Collectors who already own plain puzzle cubes want a harder-looking relative that still turns well in the hand. This is a corner-turning twisty puzzle. Four planes through the middle of a cube, each square to one of its diagonals, cut it into halves, and every move turns one half against the other by a third of a turn. The eight corners stand out well beyond the cube's faces and show six coloured fields each. With one field on each cube face, that makes 54 fields in six colours.

The user holds one half in each hand and turns quickly, often for an hour at a time, indoors and with warm hands. The halves should find their rest positions by feel, and nothing should rattle. Owners of such puzzles like to open them to clean them and to loosen the feel, so this must be possible with household tools. The puzzle ships in an existing gift box.

| Need | Target or limit |
|---|---|
| Volume | 20,000 a year |
| Size | Fits a box 105 mm cube inside |
| Mass | At most 160 g |
| Torque to turn one half | At most 0.10 N m |
| Rest positions | One felt stop every 120°, none between |
| Play at a corner's tip, unloaded | At most 0.3 mm |
| Straight outward pull on any corner, halves aligned | 20 N, nothing comes off |
| Access | Opened, loosened and closed again with household tools |
| Safety | EN 71-1, for ages 8 and up; small-parts warning allowed |
| Factory cost, moulds spread over two years | At most €10 |

# The design

The box and the mass pull the same way. If I let the corners fill the whole 105 mm, the shells grow with the square of the scale. I settle on 57 mm across opposite faces, which puts the corners at 91.8 mm overall with about 120 g of plastic and 20 g of steel. At 105 mm the plastic would be 120 × (105/91.8)² = 157 g, and the total about 177 g, over the limit. Solid pieces are out at any useful size: the 57 mm cube alone, less a 21 mm radius hollow in its middle, is 146 cm³, or about 154 g of ABS before the corners are added. So every large piece is a thin cup with a lid.

**Which corners the core can hold**

Each half contains one corner on the turning axis and its three neighbours. If all eight corners sat on axles in one core, those three neighbours could not travel with the half. Four alternate corners can sit on axles: any half then holds either one of them, which spins in place, or three, which take the core along. The other four corners and the six face centres must float, held only by their neighbours.

I hold them with hooks inside a spherical chamber of 21 mm radius. Each centre has two lips that run under fixed corners, and each floating corner has a foot that runs under three centres. The hooks reach 2.8 mm past the cut and are 2 mm thick. The chamber's edges are rounded to 0.7 mm so that pieces lead in, which leaves about 2.1 mm of hold. Because the hooks follow a sphere about the middle, they stay engaged all through a turn.

A 20 N pull on a floating corner goes through its foot into three centres, then through their lips to three fixed corners whose axes stand 70.5° from the pull. If each screw pulls only along its own axis, 3 × F × cos 70.5° = 20 N, so F is 20 N a screw. On the foot, each side takes 6.7 N. At 2.8 mm lever, over 10 mm of a 2 mm section, that is 6.7 × 2.8 / (10 × 2² / 6) ≈ 3 MPa, which ABS carries easily.

**Closing the play**

Plain screws and ordinary moulding clearance would be cheapest. But 0.1 mm at each flank, about 32 mm from the middle, becomes 0.2 mm each way at a tip 65 mm out: 0.4 mm in all, over the limit. So I leave no clearance on the sliding faces and let a spring on each axle close them.

The spring is 0.6 mm wire, 5.8 mm outside, with four active coils. Its rate is 80,000 × 0.6⁴ / (8 × 5.2³ × 4) = 2.3 N/mm, and shortened from 8.1 to 5.5 mm it presses with 6 N. The fixed corner floats on a plain 4 mm shank, its stem 1 mm clear of the core, so the whole spring force reaches the sliding faces. A shoulder screw driven home sets the preload, so only a tight puzzle needs its screws adjusted. That is worth a special screw.

The corner can lift 0.55 mm before its spring well meets the washer. There the spring is 4.95 mm long, against 4.2 mm solid. A 20 N pull passes the spring's 7.3 N, so the corner lands on the washer and the screw takes the load directly. The lift also absorbs scatter: I estimate that faces 0.1 mm too full push the corners out 0.53 mm. More lift would be dangerous, because from about 0.6 mm I expect a forced, misaligned turn to be able to pop a piece.

**One click, and none at the seams**

Magnets would give a good rest position, but the owner will open this puzzle, and loose strong magnets are a swallowing hazard that EN 71-1 treats severely. Sprung steel balls need only the small-parts warning. Each foot carries three 4 mm balls, one a side, so three lie on every cut. They rest in 18° dimples in the centres, 29.2 mm from the middle. The spring gives 0.56 N/mm × 1.7 mm = 0.96 N, so the click starts at 3 × 0.96 × tan 18° × 29.2 ≈ 27 N mm and rises to about 40 before friction.

A ball dragged over the seams, 30° and 90° from rest, would click there as well. So the track ramps away from 8° each side of a dimple until, at about 24°, the ball hangs in the narrowed mouth of its pocket. It then stands 1.0 mm proud over a track sunk 1.2 mm in the fixed corners.

**Pieces that a mould can let go**

At 20,000 puzzles a year, and up to eight of a piece in each, everything large is injection moulded. ABS takes a gloss, solvent cement and adhesive film; acetal would slide better but bonds badly. The faces run in silicone grease instead. The core is PA6, which is tough enough for screws that owners take out and refit.

A floating corner with its foot in one piece would have a narrow waist above a wide hook, plus three cross bores for the balls. I split it at 30 mm from the middle. The upper cup then draws straight along its axis, and the foot takes three slides, with open troughs for the balls that the cup's floor covers. Three keys and a 2.9 × 13 tapping screw join them. Fixed corners also draw straight. Centres need two slides for the tops of their lips. The centre's socket, its cap's lip and the foot's screw hole would drag on their cores if they were straight, so each has 0.6° of draft. Lip and socket lean alike, which keeps the gap for cement at 0.1 mm.

One cap design closes all eight corners, which saves a mould. It snaps in with six barbs 0.25 mm high, low enough to strip from a mould without slides. Only the fixed corners have a notch to prise it off, because only they cover an axle screw. Centre caps are cemented.

For the colours I compare moulded tiles with film. Tiles in three shapes and six colours mean 18 moulding runs and 54 pieces to fit into pockets; die-cut vinyl needs three outlines. The cost aim decides for vinyl. It is 0.1 mm thick, and the corners' flanks lean in 3° above the sliding zone, so the film lies about 0.14 mm below the cut where it starts.

Screws, washers and balls are bought; only the shoulder screw is ordered to its own sizes. The springs are coiled to size.

**Building it as a bowl**

Balls and springs go into each foot, where the springs hold them against the ribs of the mouths. The cup goes on, then the foot screw and the cap. Centres get their caps. One floating corner and three centres are set round the core, and three fixed corners are pushed in over their lips, each with spring, washer, screw and cap. That half is a bowl. Three floating corners and three centres are laid into it, and the last fixed corner locks them. Grease goes on during this work, stickers last.

**Check against the brief**

- Size: met, 91.8 mm.
- Mass: met, 140 g.
- Turning torque: to be tested. I estimate 0.07 to 0.09 N m greased, but 0.13 to 0.15 N m dry, so a puzzle washed and not regreased will miss it. A sachet of silicone grease therefore goes into the gift box, with a note to use it after each wash. One whose sizes all fall near their tight limits will turn stiffly until its axle screws are backed off. The factory therefore measures the torque of every finished puzzle and backs off the screws of the tight ones, which adds labour to the cost. Half a turn leaves a corner that was pushed out 0.53 mm with 0.57 mm of lift, so whether these puzzles pop when forced is still to be tested.
- Rest positions: the shape gives one stop each 120° and none between; the feel is to be tested.
- Play: to be tested; I expect about 0.1 mm unloaded. A side push of a few newtons does lift the sprung corners and starts two cuts at once. Stiffer axle springs would resist this but add to the turning torque, so their rate is not settled until both have been measured.
- 20 N pull: to be tested. The hooks have ample strength. The caps are the doubt: I estimate 81 N to pull one off, but 27 N if cap and cup both come out loose.
- Access: caps prise off and the screws come out; the prising force is to be tested. Loosening stays open: half a turn adds 0.55 mm of lift, which makes 1.10 mm against the 0.6 mm or so from which I expect pops, so a loosened puzzle may pop when forced. Before release it needs deeper hooks, or softer springs to swap in instead of backing off the screws.
- EN 71-1: to be tested.
- Cost: not costed; seven moulds, spread over 40,000 puzzles, have still to be priced with parts and labour against the €10. Vinyl colours, one corner cap for all eight places and straight-drawn corners serve it.

Some moulding compromises remain. The two sides of a centre that the ball tracks cut into are 2.4 mm thick beside the track, and the rims of centres and corners thicken in places; all are liable to sink. Before the moulds are cut, the centres' inner walls must follow the track, as those of the fixed corners do, and the rims must be cored to an even thickness.

design.py (build123d, millimetres) builds the pieces and their assembly, and ends with product, the parts list, where each made piece names the folder of its shop programs. Its other words: bodies: what moves as one, the first standing still; joins: how the copies of a body hold; joints: a tree, each at 0 in the pose drawn; holds_by: the pair that keeps a setting, or hand, or load; couples: gears, screws, belts and cables; followers: pushed along until they touch; springs: their two ends; order: each copy with the way it comes from, and how far; show: about six seconds of the product at work; yearly: how many are made in a year; spec: the ratings, loads, sizes and flows of such a product.

FILE: design.py
"""Corner-turning puzzle with eight protruding corners: four cuts through the middle, each square to a cube diagonal."""

import functools
import math

from build123d import *


# The cuts. Every piece is drawn on its own axis, and its heights run from the middle of the puzzle.
# Sides, lips and feet bear on each other without play: the axle springs close them, and take up scatter and wear.
# All of them, the balls and the axles run in silicone grease
ACROSS = 57
CORNER_LEAN = math.degrees(math.asin(1 / 3))  # between a corner's axis and its three cuts
CENTRE_LEAN = math.degrees(math.asin(1 / math.sqrt(3)))  # between a centre's axis and its four cuts
THIRDS = (0, 120, 240)
FREE, PLAY, SNUG = 0.4, 0.2, 0.05  # between faces that pass, behind a lip or barb, and round a key
WALL, THIN_WALL, INNER_R, ROOT_R = 1.5, 1.2, 0.75, 0.4
DRAFT, FINE_DRAFT = 1, 0.6

# The chamber round the core, in which the centres' lips and the feet hook under their neighbours
CHAMBER_R, CHAMBER_EDGE_R = 21, 0.7
HOOK, HOOK_THICK, HOOK_ROUND = 2.8, 2, 3  # reach past the cut, thickness, radius of the ends
HOOK_INNER_R = CHAMBER_R - HOOK_THICK
LEAD_SLOPE, LIP_LEAD, FOOT_LEAD = 17, 13, 34  # the ends ramp down, from these angles off the piece's middle
LOW, TOP = 11, 70  # wedges are drawn between these heights

# Corners
KITE_OUT, KITE_UP, KITE_TILT, DOME_R = 13.8, 51.4, 52, 150  # each kite is pillowed about this point and normal
CAP_WALL = 1.6
RIDGE_R, RIM_R, EDGE_R = 5, 0.8, 1.5
SEAM = 1.3  # of cap and cup, under the kites
CREASE, RELIEF = 30, 3  # above this height the flanks lean in, so that their stickers pass each other
LIP_NEAR, LIP_NEAR_R, LIP_FAR, LIP_FAR_R, LIP_LEVEL = 15.5, 11, 21.3, 2, 45  # the lip toward a flank and toward an edge
LIP_HIGH, LIP_EDGE_R = 4, 0.3
GRIP = 0.05  # lip and barbs are so much a side too large for the cup, and spring it open
BARB, BARB_LONG, BARB_WIDE, BARB_LEAD, BARB_BACK = 0.25, 5, 1.1, 35, 55  # height (as much as strips from the mould), base, slopes of lead-in and catch
BARB_ALONG, BARB_UP, BARB_TILT = 0.6, 44.8, 43  # of the way from flank to edge, its catch's height, the rim's fall
NOTCH_AT, NOTCH_WIDE, NOTCH_DEEP = 16.5, 6, 0.8  # to prise a cap off its axle screw
STANDING = 45.9  # from the floor, on the rims of four corners, to the middle

# Centres
CENTRE_TOP = ACROSS / 2
CAP_THICK, CAP_EDGE_R, CENTRE_EDGE_R = 1.6, 0.8, 2
CENTRE_RIM = CENTRE_TOP - CAP_THICK
CENTRE_LIP, CENTRE_LIP_R, CENTRE_LIP_HIGH, BOND = 30, 2, 2.5, 0.1  # the cap's lip, and the gap for cement round it

# Axles. The screw is driven home on its shoulder; the corner floats on the plain shank, clear of the core.
AXLE_SCREW = dict(d=2.9, length=9, head_d=7, head_h=2.6, shank_d=4, shank=17)  # pan-head shoulder tapping screw
AXLE_PITCH = 1.1  # ST2.9
WASHER_D, WASHER_BORE, WASHER_T = 9, 4.3, 0.8  # ISO 7089 M4
AXLE_SPRING = dict(wire=0.6, outer=5.8, active_coils=4, free_length=8.1, fitted_length=5.5)
ARM_D, ARM_END = 6.4, 13
PILOT, PILOT_DEEP = 2.4, 11
STEM_D, STEM_BORE = 6.3, 4.15
SINK, LIFT = 1, 0.55  # room of a fixed corner, inward to the core's arm and outward to the washer
WELL_D, WELL_HIGH = AXLE_SPRING["outer"] + FREE, AXLE_SPRING["fitted_length"] - LIFT
AXLE_HEAD = ARM_END + AXLE_SCREW["shank"]
WASHER_AT = AXLE_HEAD - WASHER_T
SEAT = WASHER_AT - AXLE_SPRING["fitted_length"]

# Detents. A ball touches only the ramps and the dimple of a centre; over the seams it hangs in its mouth, clear of a sunk track.
BALL_D, BALL_DEEP = 4, 1.15  # its middle lies so far behind the cut
POCKET_D, MOUTH_D = 4.2, 3.7  # the mouth keeps the ball
BALL_IN, BALL_OUT = 1, 0.15  # its travel from rest: in until it is under the flank, out until the mouth stops it
DIMPLE_SLOPE, DIMPLE_DEEP = 18, 0.9
RAMP_FROM, RAMP_SLOPE = 8, 7  # the track sinks from this angle to each side of a dimple
TRACK_WIDE, TRACK_DEEP, TRACK_SIDES, TRACK_WALL = 1.6, 1.2, (18, 35), 2.4  # its floor, its sides' slopes, a centre's wall behind it
DETENT_SPRING = dict(wire=0.3, outer=3.6, active_coils=4, free_length=5.7, fitted_length=4)

# Feet
FOOT_SCREW = dict(d=2.9, length=13, head_d=5.5, head_h=2.4)  # pan-head tapping screw
FOOT_HOLE, FOOT_PILOT_DEEP, BOSS_D = 3.2, 8.5, 6
HOLLOW, HOLLOW_D = 5.7, 6.2  # reach of the coring under each pocket, and room for the screw's head
KEY_OUT, KEY_R, KEY_HIGH = 8.2, 1.5, 2  # from the axis to the outer sides of the three keyways

# Stickers
FILM = 0.1  # on a flank it stays under the sliding face
SQUARE, SQUARE_R = 33, 1.5
TRIANGLE_BASE, TRIANGLE_HIGH, TRIANGLE_R, TRIANGLE_UP = 31, 15.5, 1.3, 4.5  # the last from the crease
KITE_LONG, KITE_WIDE, KITE_WAIST, KITE_R = 28, 24.5, 3.5, 3  # its widest line lies toward the tip
SQUARE_POINTS = [(x * SQUARE / 2, y * SQUARE / 2) for x, y in ((1, 1), (-1, 1), (-1, -1), (1, -1))]
TRIANGLE_POINTS = [(0, -TRIANGLE_BASE / 2), (0, TRIANGLE_BASE / 2), (-TRIANGLE_HIGH, 0)]
KITE_POINTS = [(KITE_LONG / 2, 0), (-KITE_WAIST, KITE_WIDE / 2), (-KITE_LONG / 2, 0), (-KITE_WAIST, -KITE_WIDE / 2)]


def tan(angle):
    return math.tan(math.radians(angle))


def cos(angle):
    return math.cos(math.radians(angle))


def side(height, lean, inset=0):
    """How far from its piece's axis a side stands, if it is set in from the cut."""
    return height * tan(lean) - inset / cos(lean)


def on_cut(lean, turn=0):
    """A frame at the middle of the puzzle, in the plane of a side: z out of the piece, -x up the side."""
    return Rot(0, 0, turn) * Rot(0, 90 + lean, 0)


UPRIGHT = (Align.CENTER, Align.CENTER, Align.MIN)
ON_FLANK = Pos(side(CREASE, CORNER_LEAN), 0, CREASE) * on_cut(CORNER_LEAN - RELIEF) * Pos(-TRIANGLE_UP, 0)
ON_KITE = Pos(KITE_OUT, 0, KITE_UP) * Rot(0, KITE_TILT, 0)
FLANKS = [on_cut(CORNER_LEAN, turn) for turn in THIRDS]
ARMS = [Location(), *FLANKS]
JOINT = CREASE  # of foot and floating corner: the foot has the sliding faces, and the corner covers its pockets
BALL_UP = JOINT - POCKET_D / 2
BALL_AT = side(BALL_UP, CORNER_LEAN, BALL_DEEP)
TRACK_R = math.sqrt(BALL_AT**2 + BALL_UP**2 - BALL_DEEP**2)
POCKETS = [Rot(0, 0, turn) * Pos(0, 0, BALL_UP) * Rot(0, 90, 0) for turn in THIRDS]
SPRING_END = BALL_AT - math.sqrt(BALL_D**2 - (DETENT_SPRING["outer"] - 2 * DETENT_SPRING["wire"]) ** 2) / 2
POCKET_FLOOR = SPRING_END - DETENT_SPRING["fitted_length"]
FOOT_HEAD = JOINT - POCKET_D - WALL


def on_sphere(builder, radius):
    """The edges that lie on a sphere about the middle."""
    return builder.edges().filter_by(lambda edge: all(abs((edge @ t).length - radius) < 0.01 for t in (0, 0.4, 1)))


def wedge(points, radius):
    """A solid between plane sides, with its rising edges rounded."""
    with BuildPart() as body:
        ConvexPolyhedron(points)
        fillet(body.edges() - body.edges().filter_by(Plane.XY), radius)
    return body.part


@functools.cache
def corner_wedge(inset, radius, relief=0):
    """The three-sided wedge between a corner's cuts, one side toward +x; a relief leans its sides in about the crease."""
    edge = [Vector(-2 * (side(CREASE, CORNER_LEAN, inset) + side(z - CREASE, CORNER_LEAN - relief)), 0, z) for z in (LOW, TOP)]
    return wedge([point.rotate(Axis.Z, turn) for point in edge for turn in THIRDS], radius)


def centre_wedge(inset_x, inset_y, radius):
    """The four-sided wedge between a centre's cuts; its fixed corners lie along x."""
    return wedge([(x * side(z, CENTRE_LEAN, inset_x), y * side(z, CENTRE_LEAN, inset_y), z)
                  for x in (-1, 1) for y in (-1, 1) for z in (LOW, CENTRE_TOP)], radius)


def lead_in(start):
    """The cone that ramps the chamber's sphere down, from this angle off z onward"""
    slope, chord = start + LEAD_SLOPE, CHAMBER_R * cos(LEAD_SLOPE)
    return Solid.make_cone(chord / cos(90 - slope), 0, chord / cos(slope))


def groove():
    """The ring that leaves the balls' track in a cut, with its floor on z = 0"""
    inner, outer, high = TRACK_R - TRACK_WIDE / 2, TRACK_R + TRACK_WIDE / 2, 2 * TRACK_DEEP
    with BuildPart() as cutter:
        with BuildSketch(Plane.XZ):
            Polygon((inner, 0), (outer, 0), (outer + high / tan(TRACK_SIDES[1]), high), (inner - high / tan(TRACK_SIDES[0]), high), align=None)
        revolve()
    return cutter.part


@functools.cache
def roof(depth):
    """All that lies so deep under the three kites and their rounded ridges."""
    with BuildPart() as kites:
        with BuildSketch(Plane.XY.offset(LOW)):
            RegularPolygon(TOP / 2, 6, rotation=30)
        extrude(amount=TOP, taper=4)
        for turn in THIRDS:
            with Locations(Rot(0, 0, turn + 60) * ON_KITE * Pos(0, 0, -DOME_R)):
                Sphere(DOME_R - depth, rotation=(0, 90, 0), mode=Mode.INTERSECT)
        fillet(kites.edges().sort_by_distance((0, 0, TOP))[:3], RIDGE_R - depth)
    return kites.part


LIP_POINTS = [Vector(LIP_FAR if k % 2 else LIP_NEAR, 0).rotate(Axis.Z, 60 * k) for k in range(6)]


def lip_prism(grow, opens=1):
    """The six-sided outline of a corner cap's lip, drafted to open upward (1) or downward (-1)."""
    reach = LIP_LEVEL - LOW
    with BuildPart() as prism:
        with BuildSketch(Plane.XY.offset(LIP_LEVEL + opens * reach)) as plan:
            Polygon(*LIP_POINTS, align=None)
            fillet(plan.vertices().sort_by_distance((0, 0, 0))[:3], LIP_NEAR_R)
            fillet(plan.vertices().sort_by_distance((0, 0, 0))[-3:], LIP_FAR_R)
            offset(amount=grow + reach * tan(FINE_DRAFT))
        extrude(amount=-2 * opens * reach, taper=FINE_DRAFT)
    return prism.part


def barbs(room=0, grow=0):
    """The six barbs that run along a corner cap's lip, or with room below and beside them their seats in the cup"""
    near, far = LIP_POINTS[:2]
    out = (far - near).rotate(Axis.Z, -90)
    face = Plane(near + (far - near) * BARB_ALONG + Vector(0, 0, BARB_UP), x_dir=far - near, z_dir=out).offset(grow) * Rot(0, 0, -BARB_TILT)
    with BuildPart() as pair:
        for high in (-SNUG, BARB):
            back, lead = high / tan(BARB_BACK), high / tan(BARB_LEAD)
            with BuildSketch(face * Pos(0, -back, high)):
                Rectangle(BARB_LONG + 2 * (room - lead), BARB_WIDE + room - back - lead, align=(Align.CENTER, Align.MAX))
        loft()
        mirror(about=Plane.XZ)
    return [Rot(0, 0, turn) * pair.part for turn in THIRDS]


def rim_edges(builder, below=0, grow=0):
    """The edges on the lip's outline that lie so far below the seam."""
    seam, lip = Pos(0, 0, -below) * roof(SEAM).shell(), lip_prism(grow).shell()
    return builder.edges().filter_by(lambda edge: max(skin.distance_to(edge @ 0.5) for skin in (seam, lip)) < 0.01)


def corner_cup(room):
    """The relieved flanks that both kinds of corner share, open under the cap."""
    with BuildPart() as hollow:
        add(corner_wedge(WALL, INNER_R, RELIEF))
        add(lip_prism(0), mode=Mode.INTERSECT)
        add(room, mode=Mode.INTERSECT)
    with BuildPart() as cup:
        add(corner_wedge(0, EDGE_R, RELIEF))
        add(roof(SEAM), mode=Mode.INTERSECT)
        add(hollow.part, mode=Mode.SUBTRACT)
        fillet(rim_edges(cup), LIP_EDGE_R)
        add(barbs(PLAY), mode=Mode.SUBTRACT)
    return cup.part


def notch():
    """What is cut from a fixed corner's rim, under the point of the kite toward -x"""
    sag = NOTCH_AT**2 / (2 * DOME_R)
    return Rot(0, 0, 180) * ON_KITE * Pos(NOTCH_AT, -NOTCH_WIDE / 2, -sag - SEAM - NOTCH_DEEP) * Solid.make_box(*[NOTCH_WIDE] * 3)


def make_fixed_corner():
    with BuildPart() as room:
        add(corner_wedge(WALL, INNER_R))
        Sphere(CHAMBER_R + WALL, mode=Mode.SUBTRACT)
        add([flank * Pos(0, 0, -TRACK_DEEP - WALL) * groove() for flank in FLANKS], mode=Mode.SUBTRACT)  # the wall follows the track
    with BuildPart() as corner:
        add(corner_cup(room.part))
        add(corner_wedge(0, EDGE_R), mode=Mode.INTERSECT)
        Sphere(CHAMBER_R, mode=Mode.SUBTRACT)
        with BuildSketch(Plane.XY.offset(ARM_END + SINK)):  # stem
            Circle(STEM_D / 2)
        extrude(amount=CHAMBER_R - ARM_END - SINK, taper=-FINE_DRAFT)
        fillet(on_sphere(corner, CHAMBER_R), CHAMBER_EDGE_R)
        with BuildSketch(Plane.XY.offset(CHAMBER_R)):  # spring well
            Circle(WELL_D / 2 + THIN_WALL)
        extrude(amount=SEAT + WELL_HIGH - CHAMBER_R, taper=DRAFT)
        with BuildSketch(Plane.XY.offset(SEAT)):
            Circle(WELL_D / 2)
        extrude(amount=WELL_HIGH, taper=-FINE_DRAFT, mode=Mode.SUBTRACT)
        with BuildSketch(Plane.XY.offset(ARM_END + SINK)):  # runs on the axle screw's plain shank
            Circle(STEM_BORE / 2)
        extrude(amount=SEAT - ARM_END, taper=-FINE_DRAFT, mode=Mode.SUBTRACT)
        add([notch(), *[flank * Pos(0, 0, -TRACK_DEEP) * groove() for flank in FLANKS]], mode=Mode.SUBTRACT)
    return corner.part


def keyways(grow):
    """The three spaces between the walls of a foot's pockets"""
    with BuildSketch() as plan:
        RegularPolygon(KEY_OUT + grow, 3, major_radius=False, rotation=60)
        with PolarLocations(KEY_OUT, 3):
            Rectangle(2 * KEY_OUT, POCKET_D + 2 * (THIN_WALL - grow), mode=Mode.SUBTRACT)
        fillet(plan.vertices(), KEY_R + grow)
    return plan.sketch


def make_floating_corner():
    with BuildPart() as room:
        with Locations((0, 0, JOINT + WALL)):
            Cylinder(TOP, TOP, align=UPRIGHT)
        with BuildSketch(Plane.XY.offset(JOINT)):  # boss of the foot screw
            Circle(BOSS_D / 2)
        extrude(amount=FOOT_PILOT_DEEP + THIN_WALL, taper=FINE_DRAFT, mode=Mode.SUBTRACT)
    with BuildPart() as corner:
        add(corner_cup(room.part))
        split(bisect_by=Plane.XY.offset(JOINT))
        with BuildSketch(Plane.XY.offset(JOINT)):  # pilot hole
            Circle(PILOT / 2)
        extrude(amount=FOOT_PILOT_DEEP, taper=FINE_DRAFT, mode=Mode.SUBTRACT)
        for grow, taper, mode in ((-SNUG, FINE_DRAFT, Mode.ADD), (-SNUG - THIN_WALL, -FINE_DRAFT, Mode.SUBTRACT)):  # hollow keys
            with BuildSketch(Plane.XY.offset(JOINT)):
                add(keyways(grow))
            extrude(amount=-KEY_HIGH, taper=taper, mode=mode)
    return corner.part


def ball_pockets():
    """Three troughs, as deep as they are wide, with a rib at each side of the mouth. Ball and spring are pressed in
    from above, and the spring holds both against the ribs until the corner covers them"""
    bore, mouth = POCKET_D / 2, MOUTH_D / 2
    stop = BALL_AT + BALL_OUT + math.sqrt(BALL_D**2 - MOUTH_D**2) / 2
    half = [(POCKET_FLOOR, bore), (stop - (bore - mouth), bore), (stop, mouth), (stop + BALL_D, mouth)]
    with BuildPart() as pocket:
        with BuildSketch(Plane.XY.offset(BALL_UP - bore)):
            Polygon(*[(x, -y) for x, y in half], *half[::-1], align=None)
            offset(amount=-bore * tan(FINE_DRAFT), kind=Kind.INTERSECTION)
        extrude(amount=POCKET_D, taper=-FINE_DRAFT)
    return [Rot(0, 0, turn) * pocket.part for turn in THIRDS]


def foot_dome():
    """The top of a foot, ramped at its three points."""
    with BuildPart() as dome:
        Sphere(CHAMBER_R)
        add(lead_in(FOOT_LEAD), mode=Mode.INTERSECT)
    return dome.part


def make_foot():
    with BuildPart() as wells:
        with BuildSketch(Plane.XY.offset(JOINT)):
            add(keyways(0))
        extrude(amount=LOW - JOINT, taper=FINE_DRAFT)
        add(corner_wedge(WALL, INNER_R), mode=Mode.INTERSECT)
        Sphere(CHAMBER_R, mode=Mode.SUBTRACT)
    with BuildPart() as foot:
        add(corner_wedge(-HOOK, HOOK_ROUND))  # runs under the centres
        add(foot_dome(), mode=Mode.INTERSECT)
        add(corner_wedge(0, EDGE_R))  # stalk
        fillet(foot.edges(Select.NEW).filter_by(lambda edge: edge.center().Z > HOOK_INNER_R * cos(FOOT_LEAD)), ROOT_R)
        split(bisect_by=Plane.XY.offset(JOINT), keep=Keep.BOTTOM)
        Sphere(HOOK_INNER_R, mode=Mode.SUBTRACT)
        with BuildSketch(Plane.XY.offset(FOOT_HEAD)):
            Circle(HOLLOW_D / 2)
            with PolarLocations(HOLLOW / 2, 3):
                RectangleRounded(HOLLOW, POCKET_D, INNER_R)
        extrude(amount=LOW - FOOT_HEAD, taper=-FINE_DRAFT, mode=Mode.SUBTRACT)
        add([wells.part, *ball_pockets()], mode=Mode.SUBTRACT)
        with BuildSketch(Plane.XY.offset(JOINT)):  # screw hole
            Circle(FOOT_HOLE / 2)
        extrude(amount=LOW - JOINT, taper=-FINE_DRAFT, mode=Mode.SUBTRACT)
    return foot.part


def make_corner_cap():
    with BuildPart() as inside:
        add(lip_prism(-THIN_WALL, -1))
        add(roof(CAP_WALL), mode=Mode.INTERSECT)
        add(Pos(0, 0, -LIP_HIGH) * roof(SEAM))
    with BuildPart() as rebate:  # leaves the lip
        add(roof(SEAM))
        add(lip_prism(GRIP), mode=Mode.SUBTRACT)
        fillet(rim_edges(rebate, grow=GRIP), LIP_EDGE_R)
    with BuildPart() as cap:
        add(corner_wedge(0, EDGE_R, RELIEF))
        add(roof(0), mode=Mode.INTERSECT)
        flanks = cap.faces().filter_by(lambda face: face.normal_at().Z < 0).edges()
        kites = cap.faces().filter_by(lambda face: face.normal_at().Z > 0).edges()
        fillet([edge for edge in kites if edge in flanks], RIM_R)
        add([rebate.part, inside.part], mode=Mode.SUBTRACT)
        fillet(rim_edges(cap, LIP_HIGH, GRIP), LIP_EDGE_R)
        add(barbs(grow=GRIP))
    return cap.part


def lip_dome():
    """The top of a centre's two lips, ramped at their ends."""
    with BuildPart() as dome:
        add(lead_in(90 - LIP_LEAD - 2 * LEAD_SLOPE), rotation=(90, 0, 0))
        mirror(about=Plane.XZ)
        Sphere(CHAMBER_R, rotation=(90, 0, 0), mode=Mode.INTERSECT)
    return dome.part


def make_centre():
    neck = HOOK + FREE
    dimpled = [on_cut(CENTRE_LEAN, turn) for turn in (90, 270)]
    with BuildPart() as lips:  # they run under the fixed corners
        add(centre_wedge(-HOOK, neck, HOOK_ROUND))
        add(lip_dome(), mode=Mode.INTERSECT)
    with BuildPart() as room:
        add(centre_wedge(WALL, TRACK_WALL, INNER_R))
        Sphere(CHAMBER_R + WALL, mode=Mode.SUBTRACT)
        add(centre_wedge(WALL, WALL + neck, INNER_R))
        Sphere(HOOK_INNER_R + WALL, mode=Mode.SUBTRACT)
        with Locations((0, 0, CENTRE_RIM - CENTRE_LIP_HIGH - PLAY)):
            Box(ACROSS, ACROSS, CENTRE_TOP, align=UPRIGHT)
        with BuildSketch(Plane.XY.offset(CENTRE_RIM)):  # socket of the cap's lip
            RectangleRounded(CENTRE_LIP, CENTRE_LIP, CENTRE_LIP_R)
        extrude(amount=-CENTRE_RIM, taper=FINE_DRAFT, mode=Mode.INTERSECT)
    with BuildPart() as centre:
        add(centre_wedge(0, 0, CENTRE_EDGE_R))
        Sphere(CHAMBER_R, mode=Mode.SUBTRACT)
        fillet(on_sphere(centre, CHAMBER_R), CHAMBER_EDGE_R)
        add(centre_wedge(0, neck, INNER_R))  # recessed for the feet
        add(lips.part)
        Sphere(HOOK_INNER_R, mode=Mode.SUBTRACT)
        split(bisect_by=Plane.XY.offset(CENTRE_RIM), keep=Keep.BOTTOM)
        add(room.part, mode=Mode.SUBTRACT)
        with BuildSketch(*[cut * Pos(-TRACK_R, 0) for cut in dimpled]):  # dimples, on whose slope the balls rest
            Circle((BALL_D / 2 / cos(DIMPLE_SLOPE) - BALL_DEEP) / tan(DIMPLE_SLOPE))
        extrude(amount=-DIMPLE_DEEP, taper=90 - DIMPLE_SLOPE, mode=Mode.SUBTRACT)
        add([cut * Rot(0, 0, way * RAMP_FROM) * Rot(way * RAMP_SLOPE, 0, 0) * groove() for cut in dimpled for way in (-1, 1)], mode=Mode.SUBTRACT)
    return centre.part


def make_centre_cap():
    with BuildPart() as cap:
        add(centre_wedge(BOND, BOND, CENTRE_EDGE_R))  # stays under the sliding faces
        split(bisect_by=Plane.XY.offset(CENTRE_RIM))
        fillet(cap.edges().group_by(Axis.Z)[-1], CAP_EDGE_R)
        for inset, taper, mode in ((BOND, FINE_DRAFT, Mode.ADD), (BOND + THIN_WALL, -FINE_DRAFT, Mode.SUBTRACT)):  # lip
            with BuildSketch(Plane.XY.offset(CENTRE_RIM)):
                RectangleRounded(CENTRE_LIP - 2 * inset, CENTRE_LIP - 2 * inset, CENTRE_LIP_R - inset)
            extrude(amount=-CENTRE_LIP_HIGH, taper=taper, mode=mode)
        fillet(cap.faces().filter_by(Plane.XY).group_by(Axis.Z)[1].sort_by(SortBy.AREA)[-1].edges(), ROOT_R)
    return cap.part


def make_core():
    with BuildPart() as core:
        with Locations(*ARMS):
            Cone(ARM_D / 2 + ARM_END * tan(DRAFT), ARM_D / 2, ARM_END, align=UPRIGHT)
        with BuildSketch(*[arm * Pos(0, 0, ARM_END) for arm in ARMS]):  # pilot holes
            Circle(PILOT / 2)
        extrude(amount=-PILOT_DEEP, taper=FINE_DRAFT, mode=Mode.SUBTRACT)
    return core.part


def ring(outer, bore, high):
    with BuildPart() as tube:
        Cylinder(outer / 2, high, align=UPRIGHT)
        Hole(bore / 2)
    return tube.part


def spring(wire, outer, fitted_length, **_):
    return ring(outer, outer - 2 * wire, fitted_length)


def make_axle_spring():
    return spring(**AXLE_SPRING)


def make_detent_spring():
    return spring(**DETENT_SPRING)


def sticker(points, radius):
    with BuildPart() as film:
        with BuildSketch() as outline:
            Polygon(*points, align=None)
            fillet(outline.vertices(), radius)
        extrude(amount=FILM)
    return film.part

def make_square_sticker():
    return sticker(SQUARE_POINTS, SQUARE_R)


def make_triangle_sticker():
    return sticker(TRIANGLE_POINTS, TRIANGLE_R)


def make_kite_sticker():
    """Drawn flat, as it is cut; rubbed down, the film follows its kite's pillow"""
    return sticker(KITE_POINTS, KITE_R)

def tapping_screw(d, length, head_d, head_h, shank_d=0, shank=0):
    """Drawn without its thread and cross recess"""
    with BuildPart() as screw:
        with BuildSketch(Plane.XZ):
            Polygon((0, -length), (0.1 * d, -length), (d / 2, 0.8 * d - length), (d / 2, shank), (head_d / 2, shank),
                    (head_d / 2, shank + 0.6 * head_h), (head_d / 3, shank + head_h), (0, shank + head_h), align=None)
        revolve()
        if shank:
            Cylinder(shank_d / 2, shank, align=UPRIGHT)
    return screw.part


# Where the pieces sit, as directions from the middle
MIDDLE = Vector(0, 0, STANDING)
FACES = {"Yellow": (0, 0, 1), "White": (0, 0, -1), "Green": (0, -1, 0), "Blue": (0, 1, 0), "Red": (-1, 0, 0), "Orange": (1, 0, 0)}
EDGES = {"Yellow": (0, -1, 1), "White": (0, 1, 1), "Green": (1, 0, 1), "Blue": (1, -1, 0), "Red": (-1, 0, 1), "Orange": (-1, -1, 0)}
FIXED = [(1, -1, 1), (-1, 1, 1), (1, 1, -1), (-1, -1, -1)]
FLOATING = [(-x, -y, -z) for x, y, z in FIXED]
AXES = dict(zip("ABCD", FIXED[:3] + FLOATING[3:]))  # the hand holds the fourth fixed corner, and turns the halves without it


def dot(a, b):
    return Vector(a).dot(Vector(b))


def aim(out, toward):
    """A frame at the middle, with z along one direction and x turned toward another."""
    out = Vector(out).normalized()
    return Location(Plane(MIDDLE, x_dir=Vector(toward) - out * dot(out, toward), z_dir=out))


def around(way):
    """The corners next to a face or an edge, fixed ones first."""
    return [corner for corner in FIXED + FLOATING if dot(corner, way) == dot(way, way)]


AT_FIXED, AT_FLOATING = ([aim(corner, (0, 0, corner[2])) for corner in corners] for corners in (FIXED, FLOATING))
AT_CENTRE = {colour: aim(face, around(face)[0]) for colour, face in FACES.items()}
AT_POCKET = dict(enumerate((corner * pocket for corner in AT_FLOATING for pocket in POCKETS), 1))
TRIANGLES = {colour: [(corner, face) for corner in around(face)] for colour, face in FACES.items()}
KITES = {colour: [(corner, edge) for edge in (Vector(way), -Vector(way)) for corner in around(edge)]
         for colour, way in EDGES.items()}  # opposite pairs have one colour

if __name__ == "__main__":
    fixed, floating, foot, corner_cap = make_fixed_corner(), make_floating_corner(), make_foot(), make_corner_cap()
    centre, centre_cap = make_centre(), make_centre_cap()
    axle_screw, foot_screw = tapping_screw(**AXLE_SCREW), tapping_screw(**FOOT_SCREW)
    axle_spring, detent_spring = make_axle_spring(), make_detent_spring()
    washer, ball = ring(WASHER_D, WASHER_BORE, WASHER_T), Sphere(BALL_D / 2)
    square = Pos(0, 0, CENTRE_TOP) * make_square_sticker()
    triangle, kite = ON_FLANK * make_triangle_sticker(), ON_KITE * make_kite_sticker()
    assembly = Compound(children=[
        aim(FIXED[0], FIXED[1]) * make_core(),  # Core-1
        *[place * fixed for place in AT_FIXED],  # Fixed corner
        *[place * floating for place in AT_FLOATING],  # Floating corner
        *[place * foot for place in AT_FLOATING],  # Foot
        *[place * corner_cap for place in AT_FIXED + AT_FLOATING],  # Corner cap
        *[place * centre for place in AT_CENTRE.values()],  # Centre
        *[place * centre_cap for place in AT_CENTRE.values()],  # Centre cap
        *[place * Pos(0, 0, SEAT) * axle_spring for place in AT_FIXED],  # Axle spring
        *[place * Pos(0, 0, WASHER_AT) * washer for place in AT_FIXED],  # Washer
        *[place * Pos(0, 0, ARM_END) * axle_screw for place in AT_FIXED],  # Axle screw
        *[place * Pos(0, 0, FOOT_HEAD) * Rot(180, 0, 0) * foot_screw for place in AT_FLOATING],  # Foot screw
        *[place * Pos(0, 0, POCKET_FLOOR) * detent_spring for place in AT_POCKET.values()],  # Detent spring
        *[place * Pos(0, 0, BALL_AT) * ball for place in AT_POCKET.values()],  # Ball
        AT_CENTRE["Yellow"] * square,  # Yellow square sticker-1
        AT_CENTRE["White"] * square,  # White square sticker-1
        AT_CENTRE["Green"] * square,  # Green square sticker-1
        AT_CENTRE["Blue"] * square,  # Blue square sticker-1
        AT_CENTRE["Red"] * square,  # Red square sticker-1
        AT_CENTRE["Orange"] * square,  # Orange square sticker-1
        *[aim(*ways) * triangle for ways in TRIANGLES["Yellow"]],  # Yellow triangle sticker
        *[aim(*ways) * triangle for ways in TRIANGLES["White"]],  # White triangle sticker
        *[aim(*ways) * triangle for ways in TRIANGLES["Green"]],  # Green triangle sticker
        *[aim(*ways) * triangle for ways in TRIANGLES["Blue"]],  # Blue triangle sticker
        *[aim(*ways) * triangle for ways in TRIANGLES["Red"]],  # Red triangle sticker
        *[aim(*ways) * triangle for ways in TRIANGLES["Orange"]],  # Orange triangle sticker
        *[aim(*ways) * kite for ways in KITES["Yellow"]],  # Yellow kite sticker
        *[aim(*ways) * kite for ways in KITES["White"]],  # White kite sticker
        *[aim(*ways) * kite for ways in KITES["Green"]],  # Green kite sticker
        *[aim(*ways) * kite for ways in KITES["Blue"]],  # Blue kite sticker
        *[aim(*ways) * kite for ways in KITES["Red"]],  # Red kite sticker
        *[aim(*ways) * kite for ways in KITES["Orange"]],  # Orange kite sticker
    ])


def stickers_of(corner):
    return [f"{colour} {shape} sticker-{n}" for shape, table in (("triangle", TRIANGLES), ("kite", KITES))
            for colour, seats in table.items() for n, seat in enumerate(seats, 1) if seat[0] == corner]


def turns_about(way):
    """Each body is named by the axes that it turns about."""
    return "".join(name for name, axis in AXES.items() if dot(way, axis) > 0) or "held"


def pockets_of(k):
    return range(3 * k - 2, 3 * k + 1)


def in_pocket(n, out):
    return (AT_POCKET[n] * Pos(0, 0, out)).position


def on_axle(way, height):
    return MIDDLE + Vector(way).normalized() * height


def cut_of(n):
    """The cut that a ball lies on, named by its fixed corner."""
    return min(FIXED, key=lambda axis: dot(axis, AT_POCKET[n].z_axis.direction))


def track(n):
    """The centres and fixed corners that a ball passes, on the far side of its cut."""
    return [UNITS[turns_about(way)][0] for way in (*FIXED, *FACES.values()) if dot(way, cut_of(n)) < 0]


def detent(cut):
    """A ball on this cut, and the centre in whose dimple it rests."""
    n = next(n for n in AT_POCKET if cut_of(n) == cut)
    face = max(FACES.values(), key=lambda way: dot(way, AT_POCKET[n].z_axis.direction))
    return [f"Ball-{n}", UNITS[turns_about(face)][0]]


def wedged(body):
    """The copy that has a body's sliding faces."""
    return next((copy for copy in UNITS[body] if copy.startswith("Foot-")), UNITS[body][0])


def twist(body, on):
    """A body slides round on its neighbour about the one axis that they don't share."""
    (axis,) = set(body) - set(on)
    return {"name": body, "type": "hinge", "on": on, "moves": body, "at": MIDDLE, "axis": AXES[axis], "lifted": True}


def put(copies, way, travel):
    return {"put": copies, "from": Vector(way).normalized(), "travel": travel}


def half(sign):
    """The steps for one side of the first cut. On the second side, pieces come in along that cut's axis."""
    def members(ways):
        return [(k, way, FIXED[0] if sign > 0 else way) for k, way in enumerate(ways, 1) if sign * dot(way, FIXED[0]) > 0]
    return [*[put([f"@floating corner {k}"], come, 50) for k, _, come in members(FLOATING)],
            *[put([f"@centre {k}"], come, 50) for k, _, come in members(FACES.values())],
            *[put([f"{piece}-{k}"], way, 55) for k, way, _ in members(FIXED)
              for piece in ("Fixed corner", "Axle spring", "Washer", "Axle screw", "Corner cap")]]


UNITS = {
    **{turns_about(way): [f"Fixed corner-{k}", f"Corner cap-{k}", *stickers_of(way)] for k, way in enumerate(FIXED, 1)},
    **{turns_about(way): [f"Centre-{k}", f"Centre cap-{k}", f"{colour} square sticker-1"] for k, (colour, way) in enumerate(FACES.items(), 1)},
    **{turns_about(way): [f"Floating corner-{k}", f"Corner cap-{k + 4}", *stickers_of(way), f"Foot-{k}", f"Foot screw-{k}",
                          *[f"Detent spring-{n}" for n in pockets_of(k)]] for k, way in enumerate(FLOATING, 1)},
}
CORE = ["Core-1", *[f"{piece}-{k}" for piece in ("Axle screw", "Axle spring", "Washer") for k in (1, 2, 3, 4)]]
# Each body, the neighbour that it slides round on, and the neighbour that takes it along
ON_AXLES = [("AD", "A", "D"), ("BD", "B", "D"), ("CD", "C", "D")]
WEDGED = [("AB", "A", "B"), ("AC", "A", "C"), ("BC", "B", "C"),
          ("ABD", "AB", "AD"), ("BCD", "BC", "BD"), ("ACD", "AD", "AC"), ("ABCD", "ABD", "ACD")]
BALL_BODY = {n: turns_about(way) for k, way in enumerate(FLOATING, 1) for n in pockets_of(k)}
COLOURS = {"Yellow": "#f0dc10", "White": "#f4f6f8", "Green": "#0aa03c", "Blue": "#2f7fdc", "Red": "#d8182c", "Orange": "#f07828"}

product = {
    "name": "Corner-turning puzzle with protruding corners",
    "yearly": 20000,
    "pieces": {
        "Core": {"folder": "core", "material": "PA6", "finish": "white plastic"},
        **{name: {"folder": name.lower().replace(" ", "_"), "material": "ABS", "finish": "black plastic"}
           for name in ("Fixed corner", "Floating corner", "Foot", "Corner cap", "Centre", "Centre cap")},
        "Axle spring": {"folder": "axle_spring", "material": "spring steel", "finish": "steel"},
        "Detent spring": {"folder": "detent_spring", "material": "spring steel", "finish": "steel"},
        "Axle screw": {"bought": "pan-head shoulder tapping screw, shoulder {shank_d} x {shank}, ST{d} x {length}".format(**AXLE_SCREW),
                       "material": "cold-heading steel C10C", "finish": "zinc steel",
                       "threads": [{"male": True, "d": AXLE_SCREW["d"], "pitch": -AXLE_PITCH, "from": [0, 0, 0], "to": [0, 0, -AXLE_SCREW["length"]]}]},
        "Foot screw": {"bought": "TAPPING {d}x{length}".format(**FOOT_SCREW)},
        "Washer": {"bought": "ISO7089 M4"},
        "Ball": {"bought": f"BALL {BALL_D}"},
        **{f"{colour} {shape} sticker": {"folder": f"{shape}_sticker", "material": "PVC", "finish": f"{tint} plastic"}
           for colour, tint in COLOURS.items() for shape in ("square", "triangle", "kite")},
    },
    "bodies": {"held": UNITS["held"], "D": CORE, **UNITS, **{f"ball {n}": [f"Ball-{n}"] for n in AT_POCKET}},
    "joins": [
        # Corner caps snap on and prise off; centre caps are solvent-cemented.
        *[[cap, cup, "snap" if "corner" in cup else "glue"] for cup, cap, *_ in UNITS.values()],
        # Stickers hold by their own adhesive.
        *[[copy, cup if "triangle" in copy else cap, "glue"] for cup, cap, *rest in UNITS.values() for copy in rest if "sticker" in copy],
    ],
    # After each third of a turn, centres and floating corners belong to other halves; the joints give the twists from the solved state
    # The fixed corners also turn on their axle screws, and float on them by SINK and LIFT; only one such hinge is listed, and no float
    "joints": [
        # Three balls hold each cut, and one is named
        *[{**twist(body, "held"), "holds_by": detent(cut)} for body, cut in zip(AXES, FIXED)],
        *[twist(body, on) for body, on, _ in ON_AXLES + WEDGED],
        *[{"name": f"ball {n}", "type": "slide", "on": BALL_BODY[n], "moves": f"ball {n}", "at": in_pocket(n, BALL_AT),
           "axis": place.z_axis.direction, "range": [-BALL_IN, BALL_OUT]} for n, place in AT_POCKET.items()],
    ],
    # There are no gears: the core carries the fixed corners by their axles, and every other piece is pushed by the flat sides
    # of two neighbours, one for each way; a couple names one of them
    "couples": [
        *[{"follows": body, "drive": by, "ratio": 1, "between": [UNITS[body][0], f"Axle screw-{k}"]} for k, (body, _, by) in enumerate(ON_AXLES, 1)],
        *[{"follows": body, "drive": by, "ratio": 1, "between": [wedged(body), wedged(by)]} for body, _, by in WEDGED],
    ],
    "followers": [{"joint": f"ball {n}", "toward": 1, "between": [f"Ball-{n}", *track(n)]} for n in AT_POCKET],
    "springs": [
        *[{"copy": f"Detent spring-{n}", "from": [body, in_pocket(n, POCKET_FLOOR)], "to": [f"ball {n}", in_pocket(n, SPRING_END)]}
          for n, body in BALL_BODY.items()],
        *[{"copy": f"Axle spring-{k}", "from": [turns_about(way), on_axle(way, SEAT)], "to": ["D", on_axle(way, WASHER_AT)]}
          for k, way in enumerate(FIXED, 1)],
    ],
    # The half with the core is screwed together first, and is a bowl in which the other half is built up.
    # Sides, lips, feet, tracks, balls and axles get silicone grease as they go in.
    "order": [
        *[{"group": f"floating corner {k}", "steps": [
            {"put": [f"Foot-{k}"]},
            *[put([f"{piece}-{n}" for n in pockets_of(k)], way, 10) for piece in ("Ball", "Detent spring")],
            put([f"Floating corner-{k}"], way, 10), put([f"Foot screw-{k}"], -Vector(way), 26), put([f"Corner cap-{k + 4}"], way, 25),
        ]} for k, way in enumerate(FLOATING, 1)],
        *[{"group": f"centre {k}", "steps": [{"put": [f"Centre-{k}"]}, put([f"Centre cap-{k}"], way, 10)]} for k, way in enumerate(FACES.values(), 1)],
        {"put": ["Core-1"]}, *half(-1), *half(1),
        *[put([f"{colour} square sticker-1", *[f"{colour} triangle sticker-{n}" for n in (1, 2, 3, 4)]], way, 25) for colour, way in FACES.items()],
        *[put([f"{colour} kite sticker-{n}", f"{colour} kite sticker-{n + 1}"], seats[n][1], 20) for colour, seats in KITES.items() for n in (1, 3)],
    ],
    "show": [{"move": {axis: angle}, "seconds": 0.75}
             for axis, angles in (("A", (120, 240, 360)), ("B", (120, 0)), ("C", (-120, 0)), ("D", (120, 0))) for angle in angles],
    "spec": {"size": [2 * STANDING] * 3, "grams": 140, "lubricant": "silicone grease",
             "loads": [{"joint": "A", "newton_metres": 0.1}, {"on": "Floating corner-3", "newtons": 20, "way": Vector(FLOATING[2]).normalized()}]},
}
